**Walking humanoid robot for lift-and-carry work**

**Who and why**
- Our service crews work in plant rooms and stores laid out for people. They need a full-size two-legged robot with hands that lifts and carries there without changes to the building.
- This is the first prototype series. We build and repair it in our own workshop.

**What it must do**
- Carry 15 kg, shared between two hands, also with both arms stretched forward.
- Take and set down loads with grips between 0.8 m and 1.2 m above the floor.
- Hold crates and handles made for people.
- Walk slowly on level floors. It may keep its weight over the standing foot and need not recover from a push.
- Run five hours on a charge at 200 W average, and recharge in place overnight.

**Limits**
- Pass upright, arms hanging, through a door 2.0 m high and 0.8 m wide.
- Mass about 60 kg.
- 24 V supply, as in our other equipment.
- Dry indoor air, 10 to 35 °C, light dust; no washing.

**Safety**
- A person walking behind can stop it. The stop cuts the motors and leaves the computer running.
- If power fails, no loaded joint may sink faster than 10° a second.

**Volume, cost and service**
- Five robots a year.
- A middle-priced machine: cost matters, but not above repairability.
- No part of our own may need a mould or die.
- Any joint can be opened with hand tools.

The designer's answer:

**What 15 kg asks of each joint**

I start with the loads, because they decide the drives. The brief wants 60 kg. My own sum is 69 kg, so I load the joints with that and 15 kg of payload: 84 kg or 824 N on one foot.

With 7.5 kg in a hand, 518 mm from the shoulder, an arm held level needs 7.5 x 9.81 x 0.518 = 38 N m. The arm's own 6 kg or so adds about 12, which makes 50 N m. The elbow, 282 mm from the palm, needs about 23.

Standing on one foot is the hard case for hip roll. The hips are 252 mm apart. The trunk, arms and load (51 kg) hang 126 mm from the standing hip, and the free leg (16.5 kg) hangs 252 mm from it: 63 + 41 = 104 N m. If the weight reaches the front edge of the sole, 172 mm ahead of the ankle, ankle pitch sees 142 N m. Across the foot the lever is only 48 mm, or 40 N m. In a squat on both feet, with the shins leaning 30°, each knee carries 343 N x 0.175 m = 60 N m.

So I need two main sizes: about 100 N m lasting with 160 at peak, and about 50 with 70 at peak. The large one serves hip roll, hip pitch, thigh yaw, knee, ankle pitch and waist roll, eleven in all. Waist roll belongs there because one loaded arm held out sideways asks for nearly 70 N m. The medium one serves shoulders, elbows, ankle roll and waist yaw, nine in all.

**A slow joint lets the motor be small**

The robot only walks statically, so 60° a second, or 10 rpm, is enough. I first consider linear actuators beside the limbs. A knee that bends 110° on a 50 mm crank has only 57% of its lever left at the ends, so 100 N m becomes 3.5 kN. That needs a costly screw, so the drives sit on the joints.

For the reducer, a 100:1 strain-wave gear at 75% efficiency would still need a 1.3 N m motor. A bought 42 mm planetary head stops at about 30 N m. That suits the upper-arm and wrist rotation, where I use one directly, but not a leg.

I therefore combine them. A brushed 24 V motor with a 26.9:1 head lies beside the joint. A 64:30 spur pair carries its motion across to a 20:1 cycloid stage that we make ourselves. The total is 1,148:1, and 0.14 N m x 1,148 x 0.62 gives 100 N m. Two discs run half a turn apart, so their throws of 1.5 mm oppose each other. They are hardened O1 steel, since rollers run directly in them. The medium drive follows the same layout at 1,048:1 and 51 N m.

Two joints ask for more. Hip roll's 104 N m is over the large drive's 100, which would allow a step but not a long stand on one foot. The shoulder's 50 N m grows to 52, over the medium drive's 51, when the load hangs in the fingers, 30 mm further out. The motors of hip roll and shoulder pitch therefore have a 32:1 head. That makes 1,365:1 and 1,246:1, or 118 and 61 N m, at 50° a second. Their joint boards limit the current, so that the peaks stay at 160 and 70 N m.

The large drive is 124 mm long. To keep the hip compact I put the roll drive behind the pitch drive, so that their axes cross. Stacking them would add a drive's height to every leg.

**Nylon links, metal where torque enters**

At five robots a year, moulds are ruled out. Milling dozens of different links from aluminium would take long set-ups and add mass. I sinter the links from PA12 powder, which gives bores, cable bridges and pockets in one piece. Bearing seats and hooked joints are then sized on the mill. The chest, belly, thigh and knee covers are printed in PETG with the flat face on the bed. Flat metal parts are laser-cut and round ones turned.

Nylon creeps, and I allow it 12 MPa for lasting load. On a large output six 6 mm dowels sit on a 38 mm circle, so 160 N m puts 1.4 kN on each. Over 10 mm of nylon that is 23 MPa, and still 15 at the rated 100 N m. So the dowels enter an aluminium output plate instead, bonded into the link. Its 18 teeth pass 317 N each to the nylon at about 10 MPa. The screws only clamp. Shoulders, ankle roll and upper-arm rotation get a smaller plate with four dogs. Hip roll and waist yaw end in solid aluminium.

Each cycloid drive's two output bearings run in one turned aluminium sleeve, bonded into the link, so their alignment doesn't depend on the print. Hip pitch, knee, ankle pitch, waist roll and shoulder roll also get a second cheek on an idler bearing.

**Hands with fewer motors than joints**

Each hand has 15 joints. The gearmotor I want is 16 mm across and 44 long, and only the first finger link, at 48, is longer than that. So six motors lie in the palm: one tendon for each finger and the thumb, and one motor to swing the thumb. Rubber cords open the joints. With the neck's two servos that makes 38 driven axes.

A hand's 7.5 kg is 18.4 N a finger. At the rated 0.75 N m the load may lie up to 41 mm from the knuckle axis.

**Supply, wiring and stop**

The pack is 24 V, 42 Ah, or 1,008 Wh, strapped down between two aluminium plates in the torso. One bus a limb carries motor supply, logic supply and a CAN pair from joint board to joint board, tied to printed bridges with slack at each joint. Each joint board reads a ring magnet on its own output. The stop button on the back opens the contactor's coil circuit, while logic has its own branch. When motor supply fails, the joint boards and hand boards short their motors and so brake them.

**Building and opening it**

Inserts, output plates and sleeves go into the prints first. Most drives are then filled and greased on the bench; hip roll and waist yaw are built up in the pelvis. The legs grow from the pelvis down, followed by waist, torso, arms and head; the pelvis, chest and back covers close last. Six screws hold a gear case; before it comes off, so must its cover, the wheel pressed on the eccentric and, where there is one, the idler cheek. The battery is awkward: it comes out forward, after the chest and the front frame plate.

**Against the brief**

- Payload of 15 kg: met in torque by these sums; how long the motors can hold it before they overheat has to be worked out. The shoulder needs 50 N m with the load centred in the palm and 52 with it hung in the fingers, against 61 rated. Hip roll needs 104 N m on one foot, or 106 with the larger pack below, against 118 rated.
- Grips at 0.8 to 1.2 m: met by geometry. Hanging palms are at 841 mm; bent knees and a leaning trunk bring them to about 720, and level arms to 1,359. Balance in the crouch is to be tested.
- Grip on crates and handles: to be tested.
- Slow walking: to be tested. Ankle pitch can hold the weight 121 mm ahead of the ankle at its rated torque.
- Five hours at 200 W: missed. 1,008 / 200 = 5.04 h leaves under 1% for cut-off, losses and ageing. Keeping back a fifth takes 1,000 / 0.8 = 1,250 Wh: a 52 Ah pack, about 1.5 kg heavier. The bay is too low for it, so the added cells must stand on top, between the shoulder drives; the room there, the strap and the leads that cross it have to be worked out.
- Overnight charge: met; 42 Ah at 10 A takes a little over four hours, and 52 Ah a little over five.
- Door: met, 1,754 mm high and about 645 wide over the cable loops, against 2,000 and 800.
- Mass: missed. My sum is about 69 kg, still to be weighed. Part of that is the price of cheap motors and steel discs in twenty drives. The larger pack takes it past 70 kg; can the buyer accept that?
- 24 V: met; pack, joint motors and computer are rated for it. Charging takes 29.4 V and a full pack gives nearly as much, so whatever runs from it must be chosen to bear 30 V.
- Dry air and light dust: to be tested. The output bearings are sealed, but the joints have no boots.
- 10 to 35 °C: not shown. The motors sit in nylon, and their temperature at rated load in a 35 °C room must be calculated, then measured.
- Stop: missed in mid-step, where it needs the changes below; with both feet down the circuit meets it.
- Sinking: missed in the hands and neck. Elsewhere I expect under 5° a second at rated load where a joint board shorts the motor; to be tested. The hand boards short their motors too, since the fingers would otherwise have no brake, but a loaded grip may still open; whether the fingers stay under 10° a second is to be tested. The neck servos have no such brake. Neck pitch needs a spring to carry the head; its pull over the joint's 50° and its anchors on neck bracket and head frame have to be worked out. There are no holding brakes, and shorted motors don't keep balance on one foot. A stop in mid-step could throw the robot onto the person behind, so the stop must let the computer set the free foot down before a timer cuts the motors. A power failure can still topple it, so whoever walks behind needs a radio stop as well, and must keep further back than the robot is tall. How long the foot takes to come down, and a timer and a radio receiver that still cut the motors when they fail themselves, have to be worked out.
- No moulds or dies: met; our own parts are printed, cut, turned or milled, and the battery strap is folded.
- Hand tools: to be tested. Pressed wheels, bearings and finger pins need a puller and a punch besides the keys.
- Cost: not costed. Parts and workshop hours for five robots must be priced before release.

Some weak spots remain. Elbow and wrist dowels bear directly on nylon: 8 MPa at the elbow with the payload, but 25 at its 70 N m peak, and 16 at the wrist near stall. Their joint boards must cut these peaks to about 34 and 15 N m, which keeps the nylon at 12 MPa. With the thigh swung well back, the hip can't roll fully inward, because the waist drive is behind it; the controller must limit the two together, which isn't programmed yet.

The model that follows doesn't yet have the larger pack, the neck spring, the stop's timer, the radio stop, the lower peaks at elbow and wrist or the hip's combined limit. I release it only once they are all in and the buyer has accepted the mass.

design.py (build123d, millimetres) builds the pieces and their assembly, and ends with product, the parts list, where each made piece names the folder of its shop programs. Part 1 of 5:

FILE: design.py
"""Vanar Generation 1: an adult-size electric humanoid with 38 driven axes.

x is the robot's left, -y its front, z up. Limb pieces are drawn for the left side, upright, about the joint
that carries them; the right side is their mirror image. A drive has z along its axis, from the gear cover
(z = 0) to the output face, and its motor on +x.
"""
import math
from collections import defaultdict
from contextlib import contextmanager
from functools import cache

from build123d import *


# ---------------------------------------------------------------- standard parts
BEARINGS = {"6001": (12, 28, 8), "6800": (10, 19, 5), "6901": (12, 24, 6), "MR128": (8, 12, 3.5), "6804": (20, 32, 7),  # ISO 15
            "6805": (25, 37, 7), "6806": (30, 42, 7), "6808": (40, 52, 7), "6810": (50, 65, 7)}
CLEARANCE = {2: 2.4, 2.5: 2.9, 3: 3.4, 4: 4.5, 5: 5.5}  # ISO 273, medium
COUNTERBORE = {2: 4.6, 2.5: 5.4, 3: 6.5, 4: 8, 5: 9.5}
PITCH = {2: 0.4, 2.5: 0.45, 3: 0.5, 4: 0.7, 5: 0.8}
INSERT_LENGTH = {3: 6, 4: 8, 5: 10}
TIP_ROOM = 2        # free depth behind an insert
LEAD_IN = 0.5       # chamfer on seats, spigots and shaft ends
PRESS = 0.02        # interference on the diameter, in metal
RING_PRESS = 0.01   # the same under a thin bearing's inner ring, k5, and round the eccentric's nose bearing, N7
PRINT_PRESS = 0.06  # the same in a printed seat
PIN_PRESS = 0.08    # the same for a steel pin in a print
PRINT_PLAY = 0.3    # on the diameter, between a printed spigot and its bore
SLIP = 0.02         # play of a reamed bore on a gearhead's shaft or a pin, H7/h6
FORK_PLAY = 0.2     # across a printed fork, whose screws draw its cheeks onto the tongue
SHAFT_KEYS = {8: (2, 4.8), 12: (4, 7.5)}  # DIN 6885: the key's width, and its top from the axis
KEY_ROOM = 0.2
DOWEL_LENGTH, DOWEL_HOLE = 20, 11  # dowels stand half out of each output, and carry its torque into reamed holes of the link or its output plate
SPIGOT = 12         # a link's pilot enters the output before the dowels do
FLANGE_RING = 1.9   # thickness of the ring that lies between an output and a metal link, or under the screws on a printed one
OUTPUT_PLATE, OUTPUT_PLATE_D = 6.35, 62  # between a drive's dowels and a nylon link
OUTPUT_TEETH, OUTPUT_TOOTH, OUTPUT_TOOTH_RADIUS = 18, 4, 1.5
OUTPUT_SQUARE, OUTPUT_DOG, OUTPUT_DOG_REACH, OUTPUT_DOG_RADIUS = 32, 8, 27.5, 2  # the smaller drives' plates have four dogs
BOND_LINE = 0.2     # epoxy round an output plate's teeth or dogs
DOWEL_POSITION = 0.02  # zone of an output's dowel holes and of those in the metal that meets it, each reamed in one set-up

# ---------------------------------------------------------------- cycloid drives, inside
# Rollers, pins, discs and spur gears run in lithium EP2 grease, which the gear cover and the sealed bearings keep in.
LOBES = 21          # hardened pins, bedded in the ring; a disc has one lobe less, and the stage gives 20:1
DISC_PLAY = 0.05
ROLLER_PLAY = 0.03  # on the diameter, in a cam's roller bearing
CAM_COLLAR, CAM_WASHER = 1, 0.91  # they guide rollers and discs sideways
END_FLOAT = 0.5     # the nose bearing locates the eccentric; its tail slides in the gear case's bearing
REGISTER = 2        # height of the gear case's spigot in the ring
OUTPUT_PINS = 6
RIB_ANGLES = (30, 90, 150, 210, 270, 330)
GEARHEAD_RATIO = 26.9  # the train passes 62%: gearhead 81%, spur pair 97%, cycloid 79%
BACKLASH = 0.1
SIDE_GAP = 1        # between turning and standing faces
IDLER_GAP = 4       # between gear cover and idler cheek, over the screw heads
MAGNET_LENGTH = 6
BOARD_SIDE, BOARD_THICKNESS = 46, 1.6
BOARD_HOLES = [(-19, 0), (19, 0)]
BOARD_SENSOR_Y, BOARD_CONVERTER = -19, (-15.9, -19.8)
BUS_SOCKET_Y, MOTOR_SOCKET_Y, BUS_SOCKET_HALF = (3.4, -7.6), 15, 14.5
HOOD_WALL, HOOD_ROOM, HOOD_FOOT = 1, 11.5, 3  # a board's cover: wall, room over the board, and foot under the screws


class Drive:
    """Sizes that follow from those of a drive class."""

    def __init_subclass__(d):
        d.offset = d.module * (d.pinion_teeth + d.wheel_teeth) / 2
        d.wheel_room = d.module * (d.wheel_teeth + 2) + 2 * d.tip_room
        d.pinion_room = d.module * (d.pinion_teeth + 2) + 2 * SIDE_GAP
        d.gear_z = d.idler_boss + SIDE_GAP / 2
        d.floor_z = d.gear_z + d.gear_width + SIDE_GAP / 2
        d.motor_z = d.floor_z + d.motor_wall
        d.ring_z = d.floor_z + d.floor
        d.drum_z = d.ring_z + d.ring_width
        d.disc_bore = d.cam_d + 2 * d.roller_d + ROLLER_PLAY
        d.shaft_d, d.shaft_seat, d.shaft_bearing_width = BEARINGS[d.shaft_bearing]
        d.hub_d, d.seat_d, d.seat_width = BEARINGS[d.output_bearing]
        d.nose_d, d.tail_d, d.hub_seat_d = d.shaft_d + RING_PRESS, d.shaft_d - RING_PRESS, d.hub_d + RING_PRESS
        d.ring_bore, d.sleeve_d = d.lobe_circle + 0.4, d.seat_d + 5
        d.flange_z = math.ceil(d.drum_z) + SIDE_GAP
        d.middle_z = (d.ring_z + d.flange_z) / 2
        d.bearing_z = d.flange_z + d.flange + SIDE_GAP
        d.magnet_z = d.bearing_z + d.seat_width + 3
        d.board_z = d.magnet_z + MAGNET_LENGTH / 2 - BOARD_SENSOR_Y
        d.ratio = GEARHEAD_RATIO * d.wheel_teeth / d.pinion_teeth * (LOBES - 1)


class Large(Drive):
    name, length, drum_d, rib_circle, rib_d, bolt, bolt_length = "Large", 124, 100, 110, 12, 5, 50
    cover, idler_boss, floor, motor_wall, wall = 3, 8, 9, 4, 2
    module, pinion_teeth, wheel_teeth, gear_width, hexagon, tip_room = 1.5, 30, 64, 6, 10, 1
    lobe_circle, lobe_d, lobe_length, throw, ring_width, disc_width = 80, 6, 20, 1.5, 15.88, 6.35
    cam_d, cam_width, collar_d, rollers, roller_d, roller_length = 20.4, 6.5, 34, 19, 4, 6  # static rating 15 kN, for 3.9 kN at peak
    pin_circle, pin_d, pin_length, flange_d, flange = 52, 8, 26, 65, 9
    register_d, sleeve_flange, sleeve_window = 92, 4.5, 34
    shaft_bearing, output_bearing, idler_bearing = "6901", "6810", "6805"
    output_circle, output_screws, dowel, pilot, magnet_d, board_r = 38, 6, 6, 25, 58, 33
    motor_d, gearhead_length, motor_length, motor_pilot, motor_circle, motor_screw = 42, 33, 66, 25, 35, 4
    motor_boss, motor_screw_length = 4.5, 10
    rated, peak, speed, amps = 100, 160, 60, 8  # 1148:1; the motor gives 0.14 N m at 8 A and 11500 rpm, and 0.225 at 12.7 A


class Medium(Drive):
    name, length, drum_d, rib_circle, rib_d, bolt, bolt_length = "Medium", 108, 76, 84, 10, 4, 40
    cover, idler_boss, floor, motor_wall, wall = 3, 8, 6, 4, 2
    module, pinion_teeth, wheel_teeth, gear_width, hexagon, tip_room = 1, 38, 74, 5, 8, 0.5
    lobe_circle, lobe_d, lobe_length, throw, ring_width, disc_width = 62, 4, 16, 1, 12.7, 4.76
    cam_d, cam_width, collar_d, rollers, roller_d, roller_length = 15.3, 5.1, 26, 19, 3, 5  # static rating 9 kN, for 2.5 kN at peak
    pin_circle, pin_d, pin_length, flange_d, flange = 39, 6, 22, 51, 8
    register_d, sleeve_flange, sleeve_window = 70, 3.7, 27
    shaft_bearing, output_bearing, idler_bearing = "6800", "6808", "6804"
    output_circle, output_screws, dowel, pilot, magnet_d, board_r = 30, 4, 5, 20, 46, 27
    motor_d, gearhead_length, motor_length, motor_pilot, motor_circle, motor_screw = 36, 28, 57, 22, 28, 3
    motor_boss, motor_screw_length = 3.5, 8
    rated, peak, speed, amps = 51, 70, 60, 4.2  # 1048:1; the motor gives 0.079 N m at 4.2 A and 10500 rpm, and 0.108 at 5.8 A


MOTOR_SHAFT_D = 8
SHAFT_COLLAR = (10, 12)  # behind a gearhead's face: the collar that keeps its shaft in
PINION_HOLE = 8
# These joints' motors have a 32:1 gearhead, for 1365:1 and 1246:1; their boards limit the current to 10.7 and 4.8 A, so that the peaks stay the drive's own
GEARED_DOWN = {"hip roll": {"rated": 118, "speed": 50}, "shoulder pitch": {"rated": 61, "speed": 50}}

# ---------------------------------------------------------------- twist drives, z outward from the hub's end
TWIST_BEARING, TWIST_BEARING_GAP, TWIST_FLANGE = "6806", 6, 1.5
TWIST_HUB_D, TWIST_SEAT_D, TWIST_WIDTH = BEARINGS[TWIST_BEARING]
TWIST_STACK = 2 * TWIST_WIDTH + TWIST_BEARING_GAP
TWIST_WALL, TWIST_WINDOW = (-27, -22), (-54, -36)
TWIST_HEAD_D, TWIST_HEAD_LENGTH, TWIST_PILOT, TWIST_HEAD_SPOTS = 42, 45, 25, (32, 4, 45)
TWIST_SHAFT_D, TWIST_SHAFT_LENGTH, TWIST_KEY_LENGTH = 12, 22, 16
TWIST_CANS = {"arm yaw": (36, 50), "wrist": (28, 38)}  # the motors behind the gearhead, sizes 545 and 385
TWIST_BOSS = (13, 3.5)  # round the motor's rear bearing
# Rated and peak: 0.051 N m through 720:1 at 65% in the upper arm; 308:1 at 70% in the wrist, whose peak lies near stall
TWIST_TORQUES, TWIST_SPEED = {"arm yaw": (23.5, 30), "wrist": (4, 20)}, 90
TWIST_LINK_GAP, TWIST_BOARD_R, TWIST_DOWEL, TWIST_THREAD, TWIST_PLATE = 4, 27, 4, 12, 7.94
TWIST_MAGNET_D, TWIST_MAGNET_LENGTH, TWIST_SPACER = 40, 5, 0.46  # the magnet lies between the bearings, with a spacer on either side
TWIST_SPOTS = 22, 4, 45  # circle, count, first angle
RETAINER_D, RETAINER_BORE, RETAINER_THICKNESS, RETAINER_SPOTS = 62, 38, 3.04, (52, 3, 60)
# ---------------------------------------------------------------- skeleton
SIDES = {"left": 1, "right": -1}
HIP_X, HIP_Z = 126, 918.4
THIGH_YAW_AT = (6, 0, -144)      # from the hip
KNEE_AT = (5, 0, -311)           # from the thigh yaw face
ANKLE_AT = (-11, 0, -350)        # from the knee
ANKLE_ROLL_DROP, SOLE_DROP = 45, 70
WAIST_YAW_AT = (0, 70, 42)       # from between the hips
WAIST_RISE = 83                  # from the waist yaw face to the roll axis
SHOULDER_AT = (260, 25, 314)     # from the waist roll axis
SHOULDER_FACE_X = 165
UPPER_TWIST_DROP, ELBOW_DROP, WRIST_DROP = 174, 62, 162
NECK_Z = 505                    # the yaw horn's face, from the waist roll axis
NECK_PITCH_AT = (0, -16, 24)

POSE = {"hip roll": (2, -2), "hip pitch": (-2, -2), "thigh yaw": (0, 0), "knee": (2, 2), "ankle pitch": (4, 4),
        "ankle roll": (-2, 2), "shoulder pitch": (0, 0), "shoulder roll": (6, 0), "arm yaw": (-15, 2), "elbow": (12, 28),
        "wrist": (10, 0), "finger": (16, 19), "thumb": (0, 0), "thumb swing": (90, 90)}
NECK_POSE = {"neck yaw": 4, "neck pitch": 11}
RANGE = {"hip roll": (-15, 35), "hip pitch": (-20, 100), "thigh yaw": (-35, 35), "knee": (0, 110), "ankle pitch": (-30, 30),
         "ankle roll": (-15, 15), "waist yaw": (-45, 45), "waist roll": (-15, 15), "neck yaw": (-60, 60), "neck pitch": (-25, 25),
         "shoulder pitch": (-45, 150), "shoulder roll": (0, 110), "arm yaw": (-80, 80), "elbow": (0, 120), "wrist": (-90, 90),
         "finger": (0, 90), "thumb": (-50, 40), "thumb swing": (30, 120)}  # from upright
PAYLOAD_KG = 15
FINGER_DRIVE = {"rated": 0.75, "peak": 1.3, "speed": 45}  # at the knuckle: 125 and 220 N in the tendon, 0.45 and 0.8 N m at the spool
SWING_DRIVE = {"rated": 0.6, "peak": 1.2, "speed": 120}

# ---------------------------------------------------------------- legs
YOKE_INSIDE = Large.length / 2                 # output cheek; the idler cheek stands IDLER_GAP further off
IDLER_FACE = -YOKE_INSIDE - IDLER_GAP
HIP_MOTOR_RISE = 10
HIP_BLOCK_X, HIP_BLOCK_HALF, HIP_LIP, HIP_ROLL_FACE_Y = (-21, 38), 46, 8, 75
HIP_PLATE_HALF, HIP_PLATE, HIP_BRIDGE_FLOOR, HIP_POCKET_FLOOR = 29, 9.53, 23, 15
HIP_LUGS, HIP_LUG_Y, HIP_LUG_Z = (12, 46), (-36, -30), 56
HIP_YOKE_HALF, HIP_YOKE_DEPTH, HIP_BRIDGE_TOP, HIP_YOKE_CORNER = 83, 47, -99, 14
HIP_CAP_D, HIP_CAP_EYE, HIP_CAP = 58, 18, 4
HIP_RELIEF_PITCH, HIP_RELIEF_SIDE, HIP_RELIEF_UNDER = -5, 2, 4  # the inner cheek's room round the waist drive at full inward roll
THIGH_CAP_HALF, THIGH_CAP_Y, THIGH_CAP_Z, THIGH_CAP_CORNER = 51, (-66, -35), (-80, -3), 14
THIGH_FLANGE, THIGH_X, THIGH_HALF, THIGH_WALL = 10, (-22, 58), 44, 8
THIGH_WINDOW_Z, BAND_Z, BAND_TONGUE_TOP, KNEE_TONGUE_TOP = (-162, -148), (-264, -215), -192, -243
LAP_HALF, HOOK_DEPTH, HOOK_HEIGHT = THIGH_HALF - THIGH_WALL, 3, 5  # the thigh's forks hook into their tongues from the side
KNEE_HALF, KNEE_CHEEK_DEPTH, SHIN_BRIDGE_Z = 81, 47, (-140, -100)
SHIN_SECTIONS = [(-140, -50, 54, 44), (-215, -46, 50, 43), (-270, -41, 45, 40), (-325, -41, 45, 40)]  # z, x from, x to, half depth
SHIN_WALL, SHIN_RIDGE_Z = 5, (-238, -214)
SHIN_FLOOR, SHIN_VENT_Z = -294, (-286, -275, -264)  # air comes in at the back, passes the ankle's motor and leaves at the knee
SHIN_LUG, SHIN_SLOT = (-12, -282), (-24, -172)
GUARD_PROFILE = [(-47, -50), (-58, -50, 2), (-77, -97, 3), (-58, -133, 3), (-47, -133)]
GUARD_NOTCH_HALF, GUARD_NOTCH_Z, GUARD_HOLE = 59, -85, (60, -126)
ANKLE_HALF, ANKLE_WALL_Y, ANKLE_WALL_Z, ANKLE_CHEEK_BOTTOM = 79, (65, 80), (-68, -22), -86
FOOT_HALF, TOE_Y, HEEL_Y, SOLE_THICKNESS, FOOT_PLATE = 48, -172, 125, 12, 14
INSTEP, INSTEP_RIB_HALF = [(FOOT_HALF, -39), (20, -31.5)], 14  # its roof clears the ankle yoke at full roll
TOE_CAP_BACK, TOE_CAP_TOP, TOE_CAP_NOSE, HEEL_MOTOR_RISE = -82, 30, -18, 30

# ---------------------------------------------------------------- pelvis and torso
KEEL_HALF, KEEL_TIP_HALF, KEEL_Y, KEEL_BOTTOM = 26, 16, -19, -82  # its tip tapers, to pass the hip cheeks at full inward roll
SHIELD_SECTIONS = [(6, 22, -32), (30, 39, -54), (58, 56, -85), (84, 45, -92)]  # z, half width, y of the face
WAIST_FACE_Y, WAIST_CHEEK, WAIST_CHEEK_HALF = -54, 16, 40
TURNTABLE, TURNTABLE_FRONT, CRADLE, CRADLE_HALF, CRADLE_WINDOW_HALF = 19.05, 30, 12.7, 64, 37.5
WAIST_PLATE = [(40, -44, 4), (62, -20, 4), (62, 22, 4)]
DECK_HALF, DECK_Z, DECK_BEAM = 112, (66, 74), (62, 46)
TAG_GUARD_DROP = 16  # below the waist roll motor's axis; it passes over the pelvis shield at full roll and yaw
FRAME_HALF, FRAME_THICKNESS, FRAME_TOP = 64, 4.76, 332
FRAME_Y = (SHOULDER_AT[1] - FRAME_HALF, SHOULDER_AT[1] + FRAME_HALF)
BATTERY = (180, 127, 140)
STRAP_WIDTH, STRAP_THICKNESS, STRAP_RADIUS, STRAP_SCREW_X = 40, 1.52, 2, 105
FOAM, FOAM_SQUEEZED, FOAM_WIDTH, FOAM_X = 5, 3.5, 20, 76
STRAP_HEIGHT = BATTERY[2] + FOAM_SQUEEZED
CREASE_Y, CREASE_Z, CHEST_LEAN, BELLY_LEAN = -128, 158, 3, 14
CHEST_HALF, CHEST_HEIGHT, CHEST_SEAM_X, CHEST_KINK = 164, 226, 88, 26
NOTCH_Z, NOTCH_HALF, HORN_X = 122, 109, 124
BELLY_HALF, BELLY_HEIGHT, BELLY_SEAM_X, HEM_HALF, HEM_Z = 152, 148, 66, 122, (-130, -112)
PANEL_WALL, PANEL_RIM = 3, 9
VENT_LENGTH, VENT_WIDTH, VENT_PITCH = 68, 8, 20
FLANK_X, FLANK_WALL, FLANK_SEAM_Z, FLANK_BOTTOM, BACK_Y = (127, 163), 3, 196, 8, 118
ARCH = [(-104, 378, 4), (0, 442, 30), (104, 440, 30)]
POD_X, POD_SWEEP, POD_BOTTOM = 204, 72, -116
BACK_CROWN_Y, BACK_TOP = 172, 335
POST, POST_Z = 19.05, (230, 456)
NECK_AT = (0, FRAME_Y[1] - POST / 2, NECK_Z)
POWER_BOARD_SIZE, POWER_BOARD_Z, STANDOFF = (150, 90), 140, 6
COMPUTER, COMPUTER_Z = (116, 80, 36), 140
CONTACTOR, CONTACTOR_STUDS, SENSOR = (44, 40, 36), ((-11, 0), (11, 0)), (32, 32, 14)
PANEL_UNITS = {"Stop button": (22, 40, 24, 36), "Main switch": (19, 20, 6, 28), "Tether inlet": (20, 21, 9, 16)}  # neck, cap, height, depth

# ---------------------------------------------------------------- head, from the neck pitch axis
HEAD_ROWS = [(-69, 72, -142, 30), (-20, 78, -152, 44), (70, 83, -156, 52), (120, 83, -153, 50), (180, 80, -146, 42)]  # z, half width, front, back
HEAD_SEAM_Y, HEAD_FULLNESS, HEAD_WALL, CHIN_RADIUS, CROWN_RADIUS = -60, 3, 2.5, 28, 44
HEAD_BAR_HALF, HEAD_BAR_Z, LAMP_Z, LAMP_BOARD_Y, LENS = 72, (40, 104), 88, -130, (13, 30)
CAMERA, CAMERA_Y, CAMERA_Z = (24, 24, 10), -126, 54  # behind the tinted visor
SERVO = (45, 25, 35)
SERVO_NOSE, HORN_D, HORN_HEIGHT = 12.5, 20, 4
NECK_WALL, NECK_SOCKET_WALL = 8, 5

# ---------------------------------------------------------------- arms
SHOULDER_WING_Z, SHOULDER_WING_Y, SHOULDER_TAB = (21, 36), (-45, 21), 8
ARM_STRAP_HALF, ARM_STRAP_TOP, ARM_STRAP_FOOT, ARM_BLOCK_HALF = 24, 24, (-114, -74), 30
ARM_EARS, ARM_EAR_D, ARM_STRAP_HOLE = [(30, -83), (41, -105)], 18, (16, 18.5)
ARM_DRUM_D, FOREARM_D = 78, 68
ELBOW_FACE_X, ELBOW_MOTOR_RISE, ELBOW_BLOCK_HALF, ELBOW_BLOCK_TOP, ELBOW_TAB_X, ELBOW_TAB_Z = 42, 10, 26, 42, (-10, 36), 27
LEVER_THICKNESS, LEVER_BOTTOM, FOREARM_TOP = 15, -94, -60

# ---------------------------------------------------------------- hands, from the wrist face
WRIST_PLATE_Z, WRIST_PRONG_Z = -16, -34
PALM_X, PALM_HALF, KNUCKLE = (-18, 16), 42, (-9, -142)
FINGER_Y = (-31.5, -10.5, 10.5, 31.5)
PHALANGES, FINGER_WIDTH, FINGER_DEPTH, FINGER_TONGUE, FINGER_PIN = (48, 36, 34), 18, 17, 8, 3
KNUCKLE_ROD = 82  # shut in by the palm strip
# Each joint has a rubber cord of its own, knotted at both ends and stretched by half, that opens it against a heel. The cords' sections
# fall as the tendon's levers do, so that the joints curl together. The knuckle's cord gives 27 N mm against the finger's 18.
TENDON_LEVERS, CORD_LEVER, CORD_DS, CORD_BORE = (6, 4.5, 3), 5.5, (3, 2.5, 2), 3.4
HAND_MOTOR_D, HAND_MOTOR_FLATS, HAND_MOTOR_LENGTH, HAND_MOTOR_X = 16, 12, 44, 10
HAND_SHAFT_END, SPOOL_BEARING = 7, "MR128"  # each spool runs in two bearings, which keep the tendon's pull off the gearhead
SPOOL_D, SPOOL_CORE, SPOOL_BARREL, SPOOL_GROOVE, KNOT_HOLE, KNOT_Z = 9.2, 6.4, (4.5, 9.5), (5.5, 8.5), 1.2, 7.8
SPOOL_TURN = 2  # degrees for each degree of each joint; truly it grows from 1.3 to 2.7 as the finger curls
CORD_Z = KNUCKLE[1] + 9.5  # where the knuckles' cords are knotted behind the motor clamp
TENDON_MOTORS = [(-31.5, -122, 1), (-10.5, -104, 1), (10.5, -86, -1), (31.5, -68, -1), (-10.5, -50, 1)]  # spool's y, z, side of the motor
THUMB_AT, THUMB_BASE_HALF, THUMB_REACH, THUMB_DROP = (-10, -20, -80), 9, 46, 19
THUMB_HUB_D, THUMB_HEXAGON, THUMB_HUB_STEP, THUMB_PIVOT = 10, 8, 3, 8
THUMB_HUB_END, THUMB_TIP_SHARE = 8, 0.5  # the thumb's tip has the knuckle's cord and half its lever

# ---------------------------------------------------------------- bridges for cable ties: spot, normal, the bundle's way
TIE_HEIGHT = 5.5
DECK_LUG, SHOULDER_MAST = ((66, 84), (80, 100), 32), (55, 52)
TIES = {
    "Torso base": {hand: ((75 * side, 100, 39), (0, 1, 0), (0, 0, -1)) for hand, side in SIDES.items()}
    | {"waist in": ((-66, 90, 37), (1, 0, 0), (0, -1, 0)), "waist out": ((-75, 90, 32), (0, 0, -1), (0, 1, 0))},
    "Pelvis": {hand: ((169 * side, 142, 25), (7 * side, 0, 4), (4 * side, 0, -7)) for hand, side in SIDES.items()}
    | {"waist": ((-22, 150, 46), (0, 0, 1), (1, 0, 0))},
    "Hip housing": {"lip": ((9, 54, -54), (0, 0, -1), (0, -1, 0)), "under": ((-8, -32, -38), (0, -0.64, -0.77), (-1, 0, 0))},
    "Hip yoke": {"back": ((-14, 47, -112), (0, 1, 0), (0, 0, -1))},
    "Thigh": {"back": ((18, 44, -172), (0, 1, 0), (0, 0, -1))},
    "Thigh band": {"back": ((18, 44, -240), (0, 1, 0), (0, 0, -1))},
    "Shin": {"top": ((-25, 45, -126), (0, 1, 0), (0, 0, -1)), "low": ((20, 41.5, -240), (0, 1, 0), (0, 0, -1))},
    "Rear frame plate": {hand: ((114 * side, 240, TIE_HEIGHT), (0, 0, -1), (0, 1, 0)) for hand, side in SIDES.items()},  # its own edge bars
    "Shoulder root": {"in": ((112, 76, 333), (0, 0, 1), (0, -1, 0)), "out": ((151, 80, 366), (0, 0, 1), (1, 0, 0))},
    "Shoulder housing": {"in": ((-42, -25, 36), (0, 0, 1), (1, 0, 0)), "out": ((-50, 13, 36), (0, 0, 1), (0, 1, 0))},
    "Rear strap": {"back": ((0, 70, -20), (0, 1, 0), (0, 0, -1))},
    "Forearm": {"back": ((0, 34, -80), (0, 1, 0), (0, 0, -1)), "wrist": ((0, 34, 16 - WRIST_DROP), (0, 1, 0), (-1, 0, 0))},
    "Wrist fork": {"back": ((8, 30, -10), (0, 1, 0), (1, 0, 0))},
    "Neck bracket": {"side": ((-25.5, -16, 34), (-1, 0, 0), (0, 0, 1))},
    "Head frame": {"back": ((-24, -58, 60), (0, 1, 0), (1, 0, 0))},
}


# ================================================================ sketches and features
ADD, CUT, KEEP = Mode.ADD, Mode.SUBTRACT, Mode.INTERSECT
X, Y, Z = Vector(1, 0, 0), Vector(0, 1, 0), Vector(0, 0, 1)
HERE, FLIP = Location(), Rot(180, 0, 0)


def polar(radius, angle, centre=(0, 0)):
    return centre[0] + radius * math.cos(math.radians(angle)), centre[1] + radius * math.sin(math.radians(angle))


def bolt_circle(diameter, count, first=0, centre=(0, 0)):
    return [polar(diameter / 2, first + k * 360 / count, centre) for k in range(count)]


def grid(us, vs):
    return [(u, v) for u in us for v in vs]


def both(value):
    return -value, value


def mirrored(points):
    """A whole outline from its half."""
    return points + [(-p[0], *p[1:]) for p in reversed(points) if p[0]]


def frame(origin, z, x=None):
    return Plane(origin=origin, x_dir=x or (Y if abs(Vector(z).X) > 0.9 else Y.cross(z) if abs(Vector(z).Y) < 1e-9 else X), z_dir=z).location


def circles(diameter, centres=((0, 0),)):
    with BuildSketch() as sketch:
        with Locations(*centres):
            Circle(diameter / 2)
    return sketch.sketch


def outline(points):
    """A polygon; a third number rounds that corner."""
    area = sum(a[0] * b[1] - b[0] * a[1] for a, b in zip(points, points[1:] + points[:1]))
    with BuildSketch() as sketch:
        Polygon(*[p[:2] for p in points][::1 if area > 0 else -1], align=None)
        for radius in sorted({p[2] for p in points if len(p) > 2 and p[2]}):
            corners = [p[:2] for p in points if p[2:] == (radius,)]
            fillet([v for v in sketch.vertices() if any(math.dist((v.X, v.Y), c) < 1e-4 for c in corners)], radius)
    return sketch.sketch


def rectangle(u, v, radius=0):
    return outline([(u[0], v[0], radius), (u[1], v[0], radius), (u[1], v[1], radius), (u[0], v[1], radius)])


def link(a, a_d, b, b_d):
    """Two circles and the tangents between them."""
    way = math.degrees(math.atan2(b[1] - a[1], b[0] - a[0]))
    spread = math.degrees(math.acos((a_d - b_d) / 2 / math.dist(a, b)))
    with BuildSketch() as sketch:
        with BuildLine():
            first = ThreePointArc(*[polar(a_d / 2, way + t, a) for t in (spread, 180, -spread)])
            second = ThreePointArc(*[polar(b_d / 2, way + t, b) for t in (-spread, 0, spread)])
            Line(first @ 1, second @ 0)
            Line(second @ 1, first @ 0)
        make_face()
    return sketch.sketch


def arcs(triples):
    """A closed outline of three-point arcs."""
    return Sketch([Face(Wire([Edge.make_three_point_arc(*triple) for triple in triples]))])


def pad(sketch, axis, span, mode=ADD, at=HERE):
    """Extrudes a sketch over a span of an axis. The sketch is in (y, z), (x, z) or (x, y)."""
    low, high = sorted(span)
    plane, way = {"x": (Plane.YZ.offset(low), X), "y": (Plane.XZ.offset(-low), Y), "z": (Plane.XY.offset(low), Z)}[axis]
    extrude(at * plane.location * sketch, high - low, dir=direction(at, way), mode=mode)


def pocket(sketch, axis, span, at=HERE):
    pad(sketch, axis, span, CUT, at)


def turned(profile, mode=ADD, at=HERE):
    """Revolves a profile of (diameter, z) about z."""
    section = outline([(p[0] / 2, *p[1:]) for p in profile])
    revolve(at * Plane.XZ.location * section, Axis(at.position, direction(at, Z)), mode=mode)


def direction(place, way):
    return (place * Pos(way)).position - place.position


def point(place, *xyz):
    return (place * Pos(*xyz)).position


@cache
def hole_tool(*steps):
    """A stepped hole: (diameter, from z, to z) in rising order."""
    profile = [p for d, low, high in steps for p in ((d, low), (d, high))]
    with BuildPart() as tool:
        turned([(0, steps[0][1]), *profile, (0, steps[-1][2])])
    return tool.part


class Screws:
    """A pattern of like screws. Each seat lies under a head, with its z pointing out of the work;
    grip is the thickness that they clamp."""

    def __init__(self, size, length, grip, axis, level, spots, head="ISO4762", at=HERE):
        self.size, self.length, self.grip, self.head, self.spots = size, length, grip, head, spots
        way = {"x": X, "y": Y, "z": Z}[axis[1]] * (1 if axis[0] == "+" else -1)
        index = "xyz".index(axis[1])
        self.seats = [at * frame((*spot[:index], level, *spot[index:]), way) for spot in spots]

    def cut(self, at, *steps):
        add([at * seat * hole_tool(*steps) for seat in self.seats], mode=CUT)

    def clearance_holes(self, sunk=0, at=HERE):
        if self.head == "ISO10642":
            with Locations([at * seat for seat in self.seats]):
                CounterSinkHole(CLEARANCE[self.size] / 2, 1.12 * self.size, self.grip, 90)
            return
        tapping = self.head == "TAPPING"
        shank = (self.size + 0.4 if tapping else CLEARANCE[self.size], -self.grip, 0)
        head_d = COUNTERBORE[self.size] if self.head == "ISO4762" else 2 * self.size + 0.6
        self.cut(at, shank, *([(head_d, 0, sunk)] if sunk else []))

    def insert_holes(self, at=HERE):
        floor = -self.grip - INSERT_LENGTH[self.size]
        self.cut(at, (self.size + 0.4, min(floor, -self.length) - TIP_ROOM, floor), (self.size + 1, floor, -self.grip))

    def pilot_holes(self, at=HERE):
        self.cut(at, (round(0.8 * self.size, 1), -self.length - 1, -self.grip))


def dowel_holes(diameter, spots, at, depth=DOWEL_HOLE):
    """Reamed holes with a lead-in, from the face z = 0 of a frame into the link being built."""
    bore = diameter + SLIP
    for spot in spots:
        turned([(0, 0), (bore + 2 * LEAD_IN, 0), (bore, LEAD_IN), (bore, depth), (0, depth)], CUT, at * Pos(*spot))


def fork_gap(faces, root, mouth):
    """The room between a fork's cheeks, as (across, along), with a lead-in at its mouth."""
    low, high, lead = faces[0] - FORK_PLAY / 2, faces[1] + FORK_PLAY / 2, mouth + math.copysign(1, root - mouth)
    return [(low, root), (low, lead), (low - 1, mouth), (high + 1, mouth), (high, lead), (high, root)]


def swapped(points):
    return [(v, u) for u, v in points]


def other_hand(part):
    with BuildPart() as right:
        mirror(part, Plane.YZ)
    return right.part


# ================================================================ cycloid drives
def rib_spots(d):
    return [polar(d.rib_circle / 2, angle) for angle in RIB_ANGLES]


def output_spots(d):
    return bolt_circle(d.output_circle, d.output_screws, 180 / d.output_screws)


def dowel_spots(d):
    return bolt_circle(d.output_circle, d.output_screws)


def motor_spots(d, centre=(0, 0)):
    return bolt_circle(d.motor_circle, 4, 45, centre)


def stack_screws(d, extra=0):
    """Through cover, gear case and ring into the housing; extra is a link's flange under the heads."""
    return Screws(d.bolt, d.bolt_length + extra, d.drum_z + extra, "-z", -extra, rib_spots(d), "ISO4762" if extra else "ISO7380")


def output_screws(d, grip=None):
    """Sunk into a metal link; or, with a grip, button heads."""
    if grip:
        return Screws(d.bolt, 5 * int((grip + 2.1 * d.bolt) / 5), grip, "+z", d.length + grip, output_spots(d), "ISO7380")
    return Screws(d.bolt, 4 * d.bolt, 2 * d.bolt, "+z", d.length + 2 * d.bolt, output_spots(d))


def motor_screws(d):
    return Screws(d.motor_screw, d.motor_screw_length, d.motor_wall, "-z", d.floor_z, motor_spots(d, (d.offset, 0)), "ISO10642")


def board_place(d, angle):
    """The joint board lies in a bay of the housing, its sensor over the ring magnet."""
    return Rot(0, 0, angle) * frame((d.board_r, 0, d.board_z), X, Y)


def hood_screws(spots):
    """Through the feet of a board's cover and the board."""
    return Screws(2.2, 9.5, BOARD_THICKNESS + HOOD_FOOT, "+z", BOARD_THICKNESS + HOOD_FOOT, spots, "TAPPING")


BOARD_SCREWS = hood_screws(BOARD_HOLES)
CHEEK_SCREWS = output_screws(Large, DOWEL_LENGTH / 2 + FLANGE_RING)
MEDIUM_LINK_SCREWS = output_screws(Medium, 12)
ELBOW_SCREWS = output_screws(Medium, MEDIUM_LINK_SCREWS.grip + FLANGE_RING)  # through a flange ring


def ribbed_circle(d):
    with BuildSketch() as sketch:
        Circle(d.drum_d / 2)
        for spot, angle in zip(rib_spots(d), RIB_ANGLES):
            add(link(polar(d.drum_d / 2 - d.rib_d, angle), 2 * d.rib_d, spot, d.rib_d))
        fillet([v for v in sketch.vertices() if abs(math.hypot(v.X, v.Y) - d.drum_d / 2) < 1e-4 and abs(v.Y) > 1], 4)
    return sketch.sketch


def case_sweep(d, play=0):
    return link((0, 0), d.wheel_room + 2 * (d.wall + play), (d.offset, 0), d.pinion_room + 2 * (d.wall + play))


def case_outline(d):
    with BuildSketch() as sketch:
        add(case_sweep(d))
        add(ribbed_circle(d))
    return sketch.sketch


def gear_outline(module, teeth):
    """Involute teeth of 20 degrees, the first on +x."""
    pitch_r, pressure = module * teeth / 2, math.radians(20)
    base_r, root_r, tip_r = pitch_r * math.cos(pressure), pitch_r - 1.25 * module, pitch_r + module

    def half_tooth(r):
        angle = math.acos(min(base_r / r, 1))
        half = (math.pi * module / 2 - BACKLASH) / 2 / pitch_r
        return math.degrees(half + math.tan(pressure) - pressure - math.tan(angle) + angle)

    triples, step = [], 360 / teeth
    for k in range(teeth):
        rising, falling = ([polar(r, k * step + side * half_tooth(r)) for r in (root_r, pitch_r, tip_r)] for side in (-1, 1))
        gap = [falling[0], polar(root_r, (k + 0.5) * step), polar(root_r, (k + 1) * step - half_tooth(root_r))]
        triples += [rising, [rising[2], polar(tip_r, k * step), falling[2]], falling[::-1], gap]
    return arcs(triples)


def lobe_spots(d):
    return bolt_circle(d.lobe_circle, LOBES)


def disc_lobes(d, play=DISC_PLAY):
    """Arcs along the disc's cycloid, for a disc whose centre lies on +y of the ring's."""
    radius, ratio = d.lobe_circle / 2, LOBES - 1
    first = -90 / ratio

    def spot(lobes):
        t = 360 * lobes / ratio
        centre = polar(-d.throw, first + LOBES * t, polar(radius, first + t))
        normal = polar(-d.throw * LOBES, first + LOBES * t, polar(radius, first + t))
        return polar(-d.lobe_d / 2 - play, math.degrees(math.atan2(normal[1], normal[0])), centre)

    knots = (-0.06, 0.06, 0.14, 0.3, 0.7, 0.86, 0.94)
    return [[spot(k + a), spot(k + (a + b) / 2), spot(k + b)] for k in range(ratio) for a, b in zip(knots, knots[1:])]


def pin_hole_d(d):
    return d.pin_d + 2 * d.throw + 2 * DISC_PLAY


def disc_windows(d):
    return circles(d.pin_d, bolt_circle(d.pin_circle, OUTPUT_PINS, 180 / OUTPUT_PINS))


@cache
def make_disc(d):
    with BuildPart() as disc:
        thickness = both(d.disc_width / 2)
        pad(arcs(disc_lobes(d)), "z", thickness)
        pocket(circles(d.disc_bore), "z", thickness)
        pocket(circles(pin_hole_d(d), bolt_circle(d.pin_circle, OUTPUT_PINS)), "z", thickness)
        pocket(disc_windows(d), "z", thickness)
    return disc.part


def ring_outline(d):
    with BuildSketch() as sketch:
        add(ribbed_circle(d))
        add(circles(d.motor_d + SIDE_GAP, [(d.offset, 0)]), mode=CUT)
    return sketch.sketch


@cache
def make_ring(d):
    with BuildPart() as ring:
        pad(ring_outline(d), "z", (0, d.ring_width))
        for holes in (circles(d.ring_bore), circles(d.lobe_d + SLIP, lobe_spots(d)), circles(CLEARANCE[d.bolt], rib_spots(d))):
            pocket(holes, "z", (0, d.ring_width))
        pocket(circles(d.register_d), "z", (0, REGISTER + LEAD_IN))
    return ring.part


def sleeve_profiles(d):
    """Outside and inside, as (diameter, z) from the flange to the output end."""
    c, seat, shoulder, end, back = LEAD_IN, d.seat_d - PRESS, d.seat_d - 4, d.length - SIDE_GAP, d.drum_z + d.sleeve_flange
    rear, front = d.bearing_z + d.seat_width, d.length - d.seat_width
    outside = [(d.register_d, d.drum_z), (d.register_d, back), (d.sleeve_d, back), (d.sleeve_d, rear + 1.5), (d.seat_d, rear + 1.5),
               (d.seat_d, front - 1.5), (d.sleeve_d, front - 1.5), (d.sleeve_d, end - c), (d.sleeve_d - 2 * c, end)]
    inside = [(d.seat_d + 1.5, d.drum_z), (d.seat_d + 1.5, d.bearing_z - c), (seat, d.bearing_z + c), (seat, rear), (shoulder, rear),
              (shoulder, front), (seat, front), (seat, end - c), (seat + 2 * c, end)]
    return outside, inside


def sleeve_window(d):
    return rectangle(both(d.sleeve_window / 2), (d.board_z - BOARD_SIDE / 2, d.board_z + BOARD_SIDE / 2), 5.5)


@cache
def make_bearing_sleeve(d):
    """Bonded into the link with epoxy. It holds both output bearings; the ring pins, pressed into its flange, centre and key the ring."""
    outside, inside = sleeve_profiles(d)
    with BuildPart() as sleeve:
        turned(outside + inside[::-1])
        pocket(circles(d.lobe_d - PRESS, lobe_spots(d)), "z", (d.drum_z, d.drum_z + d.sleeve_flange))
        pocket(sleeve_window(d), "x", (0, d.sleeve_d))  # for the underside of the joint board
    return sleeve.part


def make_ring_pins(d):
    """Bought as a matched set: the teeth on which the discs roll."""
    with BuildPart() as pins:
        with Locations(lobe_spots(d)):
            add(make_dowel(d.lobe_d, d.lobe_length))
    return pins.part


def make_cam_rollers(d):
    """Bought: a full complement of rollers, drawn as one ring."""
    return make_sleeve(d.cam_d, d.cam_d + 2 * d.roller_d, d.roller_length)


def make_cam_washer(d):
    """Bonded on with retaining compound, so that eccentric, rollers and discs go into the ring as one."""
    return make_sleeve(d.shaft_d + 2.1, d.collar_d, CAM_WASHER)


def carrier_profiles(d):
    """Outside and inside, as (diameter, z) from the flange to the output face."""
    c, seat, shoulder, waist = LEAD_IN, d.hub_seat_d, d.hub_d + 3, d.pilot + 8
    land, nose = d.magnet_z + MAGNET_LENGTH + 1, d.length - 4 * d.bolt
    seat_end = d.flange_z + d.shaft_bearing_width
    outside = [(d.flange_d, d.flange_z), (d.flange_d, d.bearing_z - SIDE_GAP), (shoulder, d.bearing_z - SIDE_GAP),
               (shoulder, d.bearing_z), (seat, d.bearing_z), (seat, land), (waist, land), (waist, nose),
               (seat, nose), (seat, d.length - c), (seat - 2 * c, d.length)]
    inside = [(d.shaft_seat + 2 * c, d.flange_z), (d.shaft_seat - RING_PRESS, d.flange_z + c), (d.shaft_seat - RING_PRESS, seat_end),
              (d.shaft_seat - 3, seat_end), (d.shaft_seat - 3, d.bearing_z), (d.pilot, d.bearing_z),
              (d.pilot, d.length - c), (d.pilot + 2 * c, d.length)]
    return outside, inside


@cache
def make_carrier(d):
    outside, inside = carrier_profiles(d)
    with BuildPart() as carrier:
        turned(outside + inside[::-1])
        pocket(circles(d.pin_d - PRESS, bolt_circle(d.pin_circle, OUTPUT_PINS)), "z", (d.flange_z, d.bearing_z + LEAD_IN))
        pocket(circles(d.bolt, output_spots(d)), "z", (d.length - 2.5 * d.bolt, d.length))
        pocket(circles(d.dowel - PRESS, dowel_spots(d)), "z", (d.length - DOWEL_HOLE, d.length))
    return carrier.part


@cache
def make_flange_ring(d):
    with BuildPart() as ring:
        add(make_sleeve(d.pilot, d.hub_d + 3, FLANGE_RING))
        pocket(circles(CLEARANCE[d.bolt], output_spots(d)), "z", (0, FLANGE_RING))
        pocket(circles(d.dowel + 0.4, dowel_spots(d)), "z", (0, FLANGE_RING))
    return ring.part


def toothed_outline(play=0):
    """Teeth with parallel flanks, and a gap on +x."""
    root, tip, half = Large.hub_d / 2 + play, OUTPUT_PLATE_D / 2 + play, OUTPUT_TOOTH / 2 + play
    flank = [(r, math.degrees(math.asin(half / r)), OUTPUT_TOOTH_RADIUS + grow) for r, grow in ((root, -play), (tip, play))]
    return outline([(*polar(r, (k + 0.5) * 360 / OUTPUT_TEETH + side * angle), radius)
                    for k in range(OUTPUT_TEETH) for side in both(1) for r, angle, radius in flank[::-side]])


def dogged_outline(play=0):
    """A square with its corners on the axes, and a dog in the middle of each side."""
    side, tip, half, r = OUTPUT_SQUARE / 2 + play, OUTPUT_DOG_REACH + play, OUTPUT_DOG / 2 + play, OUTPUT_DOG_RADIUS
    quarter = [(side, -half, r - play), (tip, -half, r + play), (tip, half, r + play), (side, half, r - play), (side, side, 2 * r + play)]
    return outline([(*polar(v, angle + 90, polar(u, angle)), radius) for angle in range(45, 360, 90) for u, v, radius in quarter])


def output_plate_outline(d, play=0):
    return toothed_outline(play) if d is Large else dogged_outline(play)


@cache
def make_output_plate(d):
    """Bonded into a nylon link with epoxy. It takes a drive's dowels, and its teeth or dogs pass their torque on to the nylon."""
    with BuildPart() as plate:
        pad(output_plate_outline(d), "z", (0, OUTPUT_PLATE))
        add(make_sleeve(d.hub_d + 3, d.drum_d, SIDE_GAP), mode=CUT)  # clears the outer bearing ring
        pocket(circles(d.pilot), "z", (0, OUTPUT_PLATE))
        pocket(circles(CLEARANCE[d.bolt], output_spots(d)), "z", (0, OUTPUT_PLATE))
        dowel_holes(d.dowel, dowel_spots(d), HERE, OUTPUT_PLATE)
    return plate.part


def cam_spans(d):
    """The two cams lie either side of the collar."""
    low, high = (d.middle_z + half for half in both(CAM_COLLAR / 2))
    return (low - d.cam_width, low), (high, high + d.cam_width)


def hexagon(across):
    return bolt_circle(across / math.cos(math.pi / 6), 6)


@cache
def make_eccentric(d):
    journal, (first, second) = d.gear_z + d.gear_width, cam_spans(d)
    with BuildPart() as shaft:
        pad(circles(d.nose_d), "z", (d.flange_z, d.flange_z + d.shaft_bearing_width))
        chamfer(shaft.edges().sort_by(Axis.Z)[-1], LEAD_IN)
        pad(circles(d.shaft_d + 2), "z", (d.ring_z + END_FLOAT, d.flange_z))
        pad(circles(d.tail_d), "z", (journal, d.ring_z + END_FLOAT))
        pad(outline(hexagon(d.hexagon + PRESS)), "z", (d.gear_z, journal))
        pad(circles(d.cam_d, [(0, d.throw)]), "z", first)
        pad(circles(d.cam_d, [(0, -d.throw)]), "z", second)
        pad(circles(d.collar_d), "z", (first[1], second[0]))
    return shaft.part


def wheel_holes(d):
    pitch_d = d.module * d.wheel_teeth
    return round(pitch_d / 5), bolt_circle(pitch_d / 2 + 4, 6)


@cache
def make_wheel(d):
    with BuildPart() as wheel:
        pad(gear_outline(d.module, d.wheel_teeth), "z", (0, d.gear_width))
        pocket(outline(hexagon(d.hexagon)), "z", (0, d.gear_width))
        pocket(circles(*wheel_holes(d)), "z", (0, d.gear_width))
    return wheel.part


def key_outline(shaft_d, room=0):
    width, top = SHAFT_KEYS[shaft_d]
    return rectangle((0, top + room), both(width / 2))


def pinion_holes(d):
    return PINION_HOLE, bolt_circle(d.module * d.pinion_teeth / 2 + 2, 6, 30)

@cache
def make_pinion(d):
    """It slides on the gearhead's key, between the gear case and a boss of the cover, and comes off by hand."""
    with BuildPart() as pinion:
        pad(gear_outline(d.module, d.pinion_teeth), "z", (0, d.gear_width))
        pocket(circles(MOTOR_SHAFT_D + SLIP), "z", (0, d.gear_width))
        pocket(key_outline(MOTOR_SHAFT_D, KEY_ROOM), "z", (0, d.gear_width))
        pocket(circles(*pinion_holes(d)), "z", (0, d.gear_width))
    return pinion.part


def gear_room(d):
    with BuildSketch() as sketch:
        add([circles(d.wheel_room), circles(d.pinion_room, [(d.offset, 0)])])
        fillet([v for v in sketch.vertices() if abs(v.Y) > 1], 2)
    return sketch.sketch


def motor_sleeve(d, play=0):
    """The gear case's collar round the gearhead, open toward the drum."""
    with BuildSketch() as sketch:
        add(circles(d.motor_d + 5 + 2 * play, [(d.offset, 0)]))
        add(rectangle((0, d.offset - 10 - play), both(d.motor_d)), mode=CUT)
    return sketch.sketch


@cache
def make_gear_case(d):
    sleeve_end = d.motor_z + d.gearhead_length
    with BuildPart() as case:
        pad(case_outline(d), "z", (d.cover, d.ring_z))
        pad(motor_sleeve(d), "z", (d.ring_z, sleeve_end))
        inner, outer, top = d.lobe_circle + d.lobe_d + 0.6, d.register_d - SLIP, d.ring_z + REGISTER
        turned([(inner, d.ring_z), (outer, d.ring_z), (outer, top - LEAD_IN), (outer - 2 * LEAD_IN, top), (inner, top)])
        pocket(gear_room(d), "z", (d.cover, d.floor_z))
        seat_z = d.ring_z - d.shaft_bearing_width
        add(hole_tool((d.shaft_seat - 3, d.floor_z, seat_z), (d.shaft_seat - PRINT_PRESS, seat_z, d.ring_z)), mode=CUT)
        motor_seat = hole_tool((d.motor_pilot + PRINT_PLAY, d.floor_z, d.motor_z), (d.motor_d + 0.6, d.motor_z, sleeve_end))
        add(Pos(d.offset, 0) * motor_seat, mode=CUT)
        motor_screws(d).clearance_holes()
        stack_screws(d).clearance_holes()
    return case.part


@cache
def make_gear_cover(d):
    with BuildPart() as cover:
        pad(case_outline(d), "z", (0, d.cover))
        pad(circles(d.wheel_room - PRINT_PLAY), "z", (d.cover, d.cover + 2))
        pocket(circles(d.wheel_room - 4), "z", (d.cover, d.cover + 2))
        add(Pos(d.offset, 0, d.cover) * make_sleeve(MOTOR_SHAFT_D + 1, MOTOR_SHAFT_D + 5, d.gear_z - d.cover - PRINT_PLAY))
        stack_screws(d).clearance_holes()
    return cover.part


@cache
def make_idler_cover(d):
    _, seat, width = BEARINGS[d.idler_bearing]
    with BuildPart() as cover:
        add(make_gear_cover(d))
        pad(circles(seat + 10), "z", (d.cover, d.idler_boss))
        turned([(0, 0), (seat + 2 * LEAD_IN, 0), (seat - PRINT_PRESS, LEAD_IN), (seat - PRINT_PRESS, width),
                (seat - 4, width), (seat - 4, d.idler_boss), (0, d.idler_boss)], CUT)
    return cover.part


def shaft_root(diameter, play=0):
    """What a gearhead holds of its shaft, as (diameter, z) from the inner end outward."""
    near, far = SHAFT_COLLAR
    return [(0, far), (diameter + 2 + play, far), (diameter + 2 + play, near - play), (diameter + play, near - play)]


@cache
def make_gearmotor(d):
    """Bought: gearhead face on z = 0, the motor behind it on +z."""
    end = d.gearhead_length + d.motor_length
    with BuildPart() as motor:
        turned([(MOTOR_SHAFT_D + 0.1, -2), (d.motor_pilot, -2), (d.motor_pilot, 0), (d.motor_d, 0), (d.motor_d, end, 2),
                (16, end), (16, end + d.motor_boss, 1), (0, end + d.motor_boss), *shaft_root(MOTOR_SHAFT_D, 0.1)])
        pocket(circles(d.motor_screw, motor_spots(d)), "z", (0, 8))
        for angle in range(0, 360, 90):  # cooling slots
            pocket(rectangle((d.motor_d / 2 - 4, d.motor_d), both(7)), "z", (end - 19, end - 15), Rot(0, 0, angle))
        for x in both(2.5):  # solder tags, folded flat
            pad(rectangle((x - 1.4, x + 1.4), both(12)), "z", (end, end + 1.5))
    return motor.part


@cache
def make_motor_shaft(diameter, length, key_length):
    with BuildPart() as shaft:
        turned([(0, -length), (diameter - 1, -length), (diameter, 0.5 - length), *shaft_root(diameter)[::-1]])
        pad(key_outline(diameter), "z", (0.5 - length, key_length - length))
    return shaft.part


@cache
def make_bearing_ring(number, which):
    bore, outside, width = BEARINGS[number]
    race = bore + 0.32 * (outside - bore)
    small, large = (bore, race) if which == "inner" else (race + 0.1, outside)
    with BuildPart() as ring:
        turned([(small, 0), (large, 0), (large, width), (small, width)])
        if number in (Large.shaft_bearing, Medium.shaft_bearing):  # the balls locate the sliding ring; drawn as a rib in its groove
            floor, across, mode = (race - 1, 1.2, CUT) if which == "inner" else (race - 0.9, 1, ADD)
            add(Pos(0, 0, (width - across) / 2) * make_sleeve(floor, outside, across), mode=mode)
    return ring.part


@cache
def make_sleeve(bore, outside, length):
    with BuildPart() as sleeve:
        turned([(bore, 0), (outside, 0), (outside, length), (bore, length)])
    return sleeve.part


def make_insert(size):
    return make_sleeve(size, size + 1, -INSERT_LENGTH[size])


@cache
def make_dowel(diameter, length):
    with BuildPart() as pin:
        pad(circles(diameter), "z", (0, length))
        chamfer(pin.edges().filter_by(GeomType.CIRCLE), diameter / 10)
    return pin.part


@cache
def make_screw(head, size, length):
    """Bought; the origin lies where the head bears, or in the top of a countersunk one."""
    tip = [(0, -length), (0.77 * size, -length), (size, 0.12 * size - length)]
    if head == "ISO4762":
        across = {2: 3.8, 2.5: 4.5, 3: 5.5, 4: 7, 5: 8.5}[size]
        top, crown = size, [(size, 0), (across, 0), (across, 0.9 * size), (0.9 * across, size)]
    elif head == "ISO7380":
        top, crown = 0.55 * size, [(size, 0), (1.9 * size, 0), (1.9 * size, 0.08 * size), (1.6 * size, 0.32 * size), (0.85 * size, 0.55 * size)]
    elif head == "ISO10642":
        top, crown = 0, [(size, -0.62 * size), (2.24 * size, 0)]
    else:
        tip = [(0, -length), (0.2 * size, -length), (size, 0.8 * size - length)]
        top, crown = 0.83 * size, [(size, 0), (1.9 * size, 0), (1.9 * size, 0.48 * size), (1.25 * size, 0.83 * size)]
    with BuildPart() as screw:
        turned([*tip, *crown, (0, top)])
        pocket(outline(bolt_circle((0.92 if head == "ISO4762" else 0.72) * size, 6)), "z", (top - 0.45 * size, top))
    return screw.part


@cache
def make_joint_board():
    with BuildPart() as board:
        pad(rectangle(both(BOARD_SIDE / 2), both(BOARD_SIDE / 2), 2), "z", (0, BOARD_THICKNESS))
        pocket(circles(2.7, BOARD_HOLES), "z", (0, BOARD_THICKNESS))
    return board.part


def hood(size, screws, converter, openings):
    """A cover that stands on a board's rim, with openings for its plugs and its potted converter."""
    (u, v), (x, y), roof = (side / 2 + 0.2 for side in size), converter, BOARD_THICKNESS + HOOD_ROOM
    pad(outline(mirrored([(u, BOARD_THICKNESS), (u, roof + HOOD_WALL, 1.5)])), "y", both(v))
    pad(rectangle(both(u), both(v), 2), "z", (0, roof + HOOD_WALL), KEEP)
    pocket(rectangle(both(u - HOOD_WALL), both(v - HOOD_WALL), 1), "z", (BOARD_THICKNESS, roof))
    pad(circles(7, screws.spots), "z", (BOARD_THICKNESS, roof))
    for opening in (*openings, rectangle((x - 6.2, x + 6.2), (y - 2.3, y + 6.9))):
        pocket(opening, "z", (roof, roof + HOOD_WALL))
    screws.clearance_holes(HOOD_ROOM)


@cache
def make_board_cover():
    with BuildPart() as cover:
        hood((BOARD_SIDE, BOARD_SIDE), BOARD_SCREWS, BOARD_CONVERTER,
             [rectangle(both(BUS_SOCKET_HALF), (BUS_SOCKET_Y[1] - 6, BUS_SOCKET_Y[0] + 7), 1),
              rectangle(both(3.5), (MOTOR_SOCKET_Y - 6, MOTOR_SOCKET_Y + 6), 1)])
    return cover.part


@cache
def board_bay():
    """Room for a joint board: open above it, and a well for its underside between two screw seats."""
    half = BOARD_SIDE / 2 + 0.5
    with BuildPart() as bay:
        pad(rectangle(both(half), both(half), 2), "z", (-3, 45))
        for x, y in BOARD_HOLES:
            pocket(rectangle((0.84 * x, 1.5 * x), (y - 3.2, y + 3.2), 3), "z", (-3, 0))
    return bay.part


@cache
def drum(d):
    with BuildPart() as body:
        pad(ribbed_circle(d), "z", (d.drum_z, d.length - SIDE_GAP))
    return body.part


@cache
def drum_room(d):
    """What a drive takes out of the link that houses it."""
    back, seat_end = d.drum_z + d.sleeve_flange, d.length - d.seat_width
    with BuildPart() as room:
        add(hole_tool((d.register_d + PRINT_PLAY, d.drum_z, back), (d.sleeve_d + PRINT_PLAY, back, d.length)))
        for low, high in ((d.bearing_z + d.seat_width + 3, d.board_z - 4), (d.board_z + 4, seat_end - 4)):  # either side of a rib
            turned([(0, low), (d.drum_d - 12, low, 3), (d.drum_d - 12, high, 3), (0, high)])
        pad(circles(d.motor_d + 2 * SIDE_GAP, [(d.offset, 0)]), "z", (d.drum_z, d.length))
        pad(motor_sleeve(d, SIDE_GAP), "z", (d.drum_z, d.motor_z + d.gearhead_length + SIDE_GAP))
    return room.part


def lead_tie(d, board_angle):
    """Where long motor leads are tied to the drum, in the gap before the board's."""
    return Rot(0, 0, board_angle - math.copysign(60, board_angle)) * frame((d.drum_d / 2, 0, d.board_z + 24), X, Y * board_angle)


def house_drive(d, at, board_angle, tied=False):
    """Cuts a drive's bore, inserts and board bay into the link being built."""
    if tied:
        add(at * lead_tie(d, board_angle) * tie_bridge())
    add(at * drum_room(d), mode=CUT)
    add(at * board_place(d, board_angle) * board_bay(), mode=CUT)
    pocket(rectangle(both(d.sleeve_window / 2 - 2), both(BOARD_SIDE / 2 + 0.5)), "z", (-10, 0), at * board_place(d, board_angle))
    BOARD_SCREWS.pilot_holes(at * board_place(d, board_angle))
    stack_screws(d).insert_holes(at)


@cache
def output_plate_room(d):
    """An output plate's seat round the link's spigot. Only the plate touches the carrier's face and the dowels."""
    with BuildPart() as room:
        pad(output_plate_outline(d, BOND_LINE), "z", (0, OUTPUT_PLATE))
        pad(circles(d.seat_d), "z", (0, SIDE_GAP))
        pad(circles(d.dowel + 2 * PRINT_PLAY, dowel_spots(d)), "z", (0, DOWEL_HOLE))
        pocket(circles(d.pilot - PRINT_PLAY), "z", (0, OUTPUT_PLATE))
    return room.part


def mount_on_output(d, at, sunk=40, screws=MEDIUM_LINK_SCREWS, plated=True):
    """Gives the link being built a pilot spigot, a relief over the outer bearing ring, screw holes, and a plate's seat or dowel holes."""
    pilot, face = d.pilot - PRINT_PLAY, at * Pos(0, 0, d.length)
    turned([(0, 0), (pilot, 0), (pilot, 1 - SPIGOT), (pilot - 2, -SPIGOT), (pilot - 6, -SPIGOT), (pilot - 6, -2), (0, -2)], at=face)
    add(face * make_sleeve(d.hub_d + 3, d.seat_d + 2, SIDE_GAP), mode=CUT)
    if plated:
        add(face * output_plate_room(d), mode=CUT)
    else:
        dowel_holes(d.dowel, dowel_spots(d), face, screws.grip)
    screws.clearance_holes(sunk, at)


def flange_ring_recess(d, at, screws):
    """For the ring that spreads the screws' load over the nylon."""
    pocket(circles(d.hub_d + 4), "z", (screws.grip - FLANGE_RING, 25), at * Pos(0, 0, d.length))


def mount_cheek(at):
    """A cheek on a large drive, clamped between output plate and flange ring."""
    mount_on_output(Large, at, 0, CHEEK_SCREWS)
    flange_ring_recess(Large, at, CHEEK_SCREWS)


def idler_stub(d, at):
    bore, _, width = BEARINGS[d.idler_bearing]
    seat = bore + PRINT_PRESS
    turned([(0, -IDLER_GAP), (bore + 9, -IDLER_GAP), (bore + 3, -1), (bore + 3, 0), (seat, 0), (seat, width - 1),
            (bore - 2, width), (0, width)], at=at)


def tie_bridges(piece):
    """Bridges for cable ties on the link being built."""
    add([frame(*tie) * tie_bridge() for tie in TIES[piece].values()])


@cache
def tie_bridge():
    with BuildPart() as bridge:
        pad(outline([(-7, -2), (7, -2), (7, TIE_HEIGHT, 2), (-7, TIE_HEIGHT, 2)]), "y", both(2.5))
        pocket(rectangle(both(3), (-2, TIE_HEIGHT - 2.5)), "y", both(2.5))
    return bridge.part


# ================================================================ twist drives
TWIST_MOTOR_SCREWS = Screws(4, 12, TWIST_WALL[1] - TWIST_WALL[0], "+z", TWIST_WALL[1], bolt_circle(*TWIST_HEAD_SPOTS), "ISO10642")
RETAINER_SCREWS = Screws(3, 10, RETAINER_THICKNESS, "+z", RETAINER_THICKNESS, bolt_circle(*RETAINER_SPOTS), "ISO10642")
TWIST_LINK_SCREWS = Screws(4, 20, 11, "+z", 11, bolt_circle(*TWIST_SPOTS), "ISO7380")
ARM_YAW_SCREWS = Screws(4, 25, 15, "+z", 15, TWIST_LINK_SCREWS.spots, "ISO7380")
TWIST_DOWELS = bolt_circle(*TWIST_SPOTS[:2])[1:]  # none over the keyway
TWIST_BOARD = frame((TWIST_BOARD_R, 0, BOARD_SENSOR_Y - TWIST_STACK / 2), X, -Y)
TWIST_TIE = frame((TWIST_BOARD_R + 5, -BOARD_SIDE / 2 - 3, -36), -Y, X)


@cache
def make_twist_motor(joint):
    """Bought: gearhead face on z = 0, the motor behind it on +z."""
    (can, length), head, bore = TWIST_CANS[joint], TWIST_HEAD_LENGTH, TWIST_SHAFT_D + 0.1
    with BuildPart() as motor:
        turned([(bore, -2), (TWIST_PILOT, -2), (TWIST_PILOT, 0), (TWIST_HEAD_D, 0), (TWIST_HEAD_D, head), (can, head),
                (can, head + length, 2), (0, head + length), *shaft_root(TWIST_SHAFT_D, 0.1)])
        pad(circles(TWIST_BOSS[0]), "z", (head + length, head + length + TWIST_BOSS[1]))
        pad(rectangle(both(1.4), both(can / 2 - 3)), "z", (head + length, head + length + 1.5))  # solder tags, folded flat
        pocket(circles(TWIST_MOTOR_SCREWS.size, TWIST_MOTOR_SCREWS.spots), "z", (0, 10))
    return motor.part
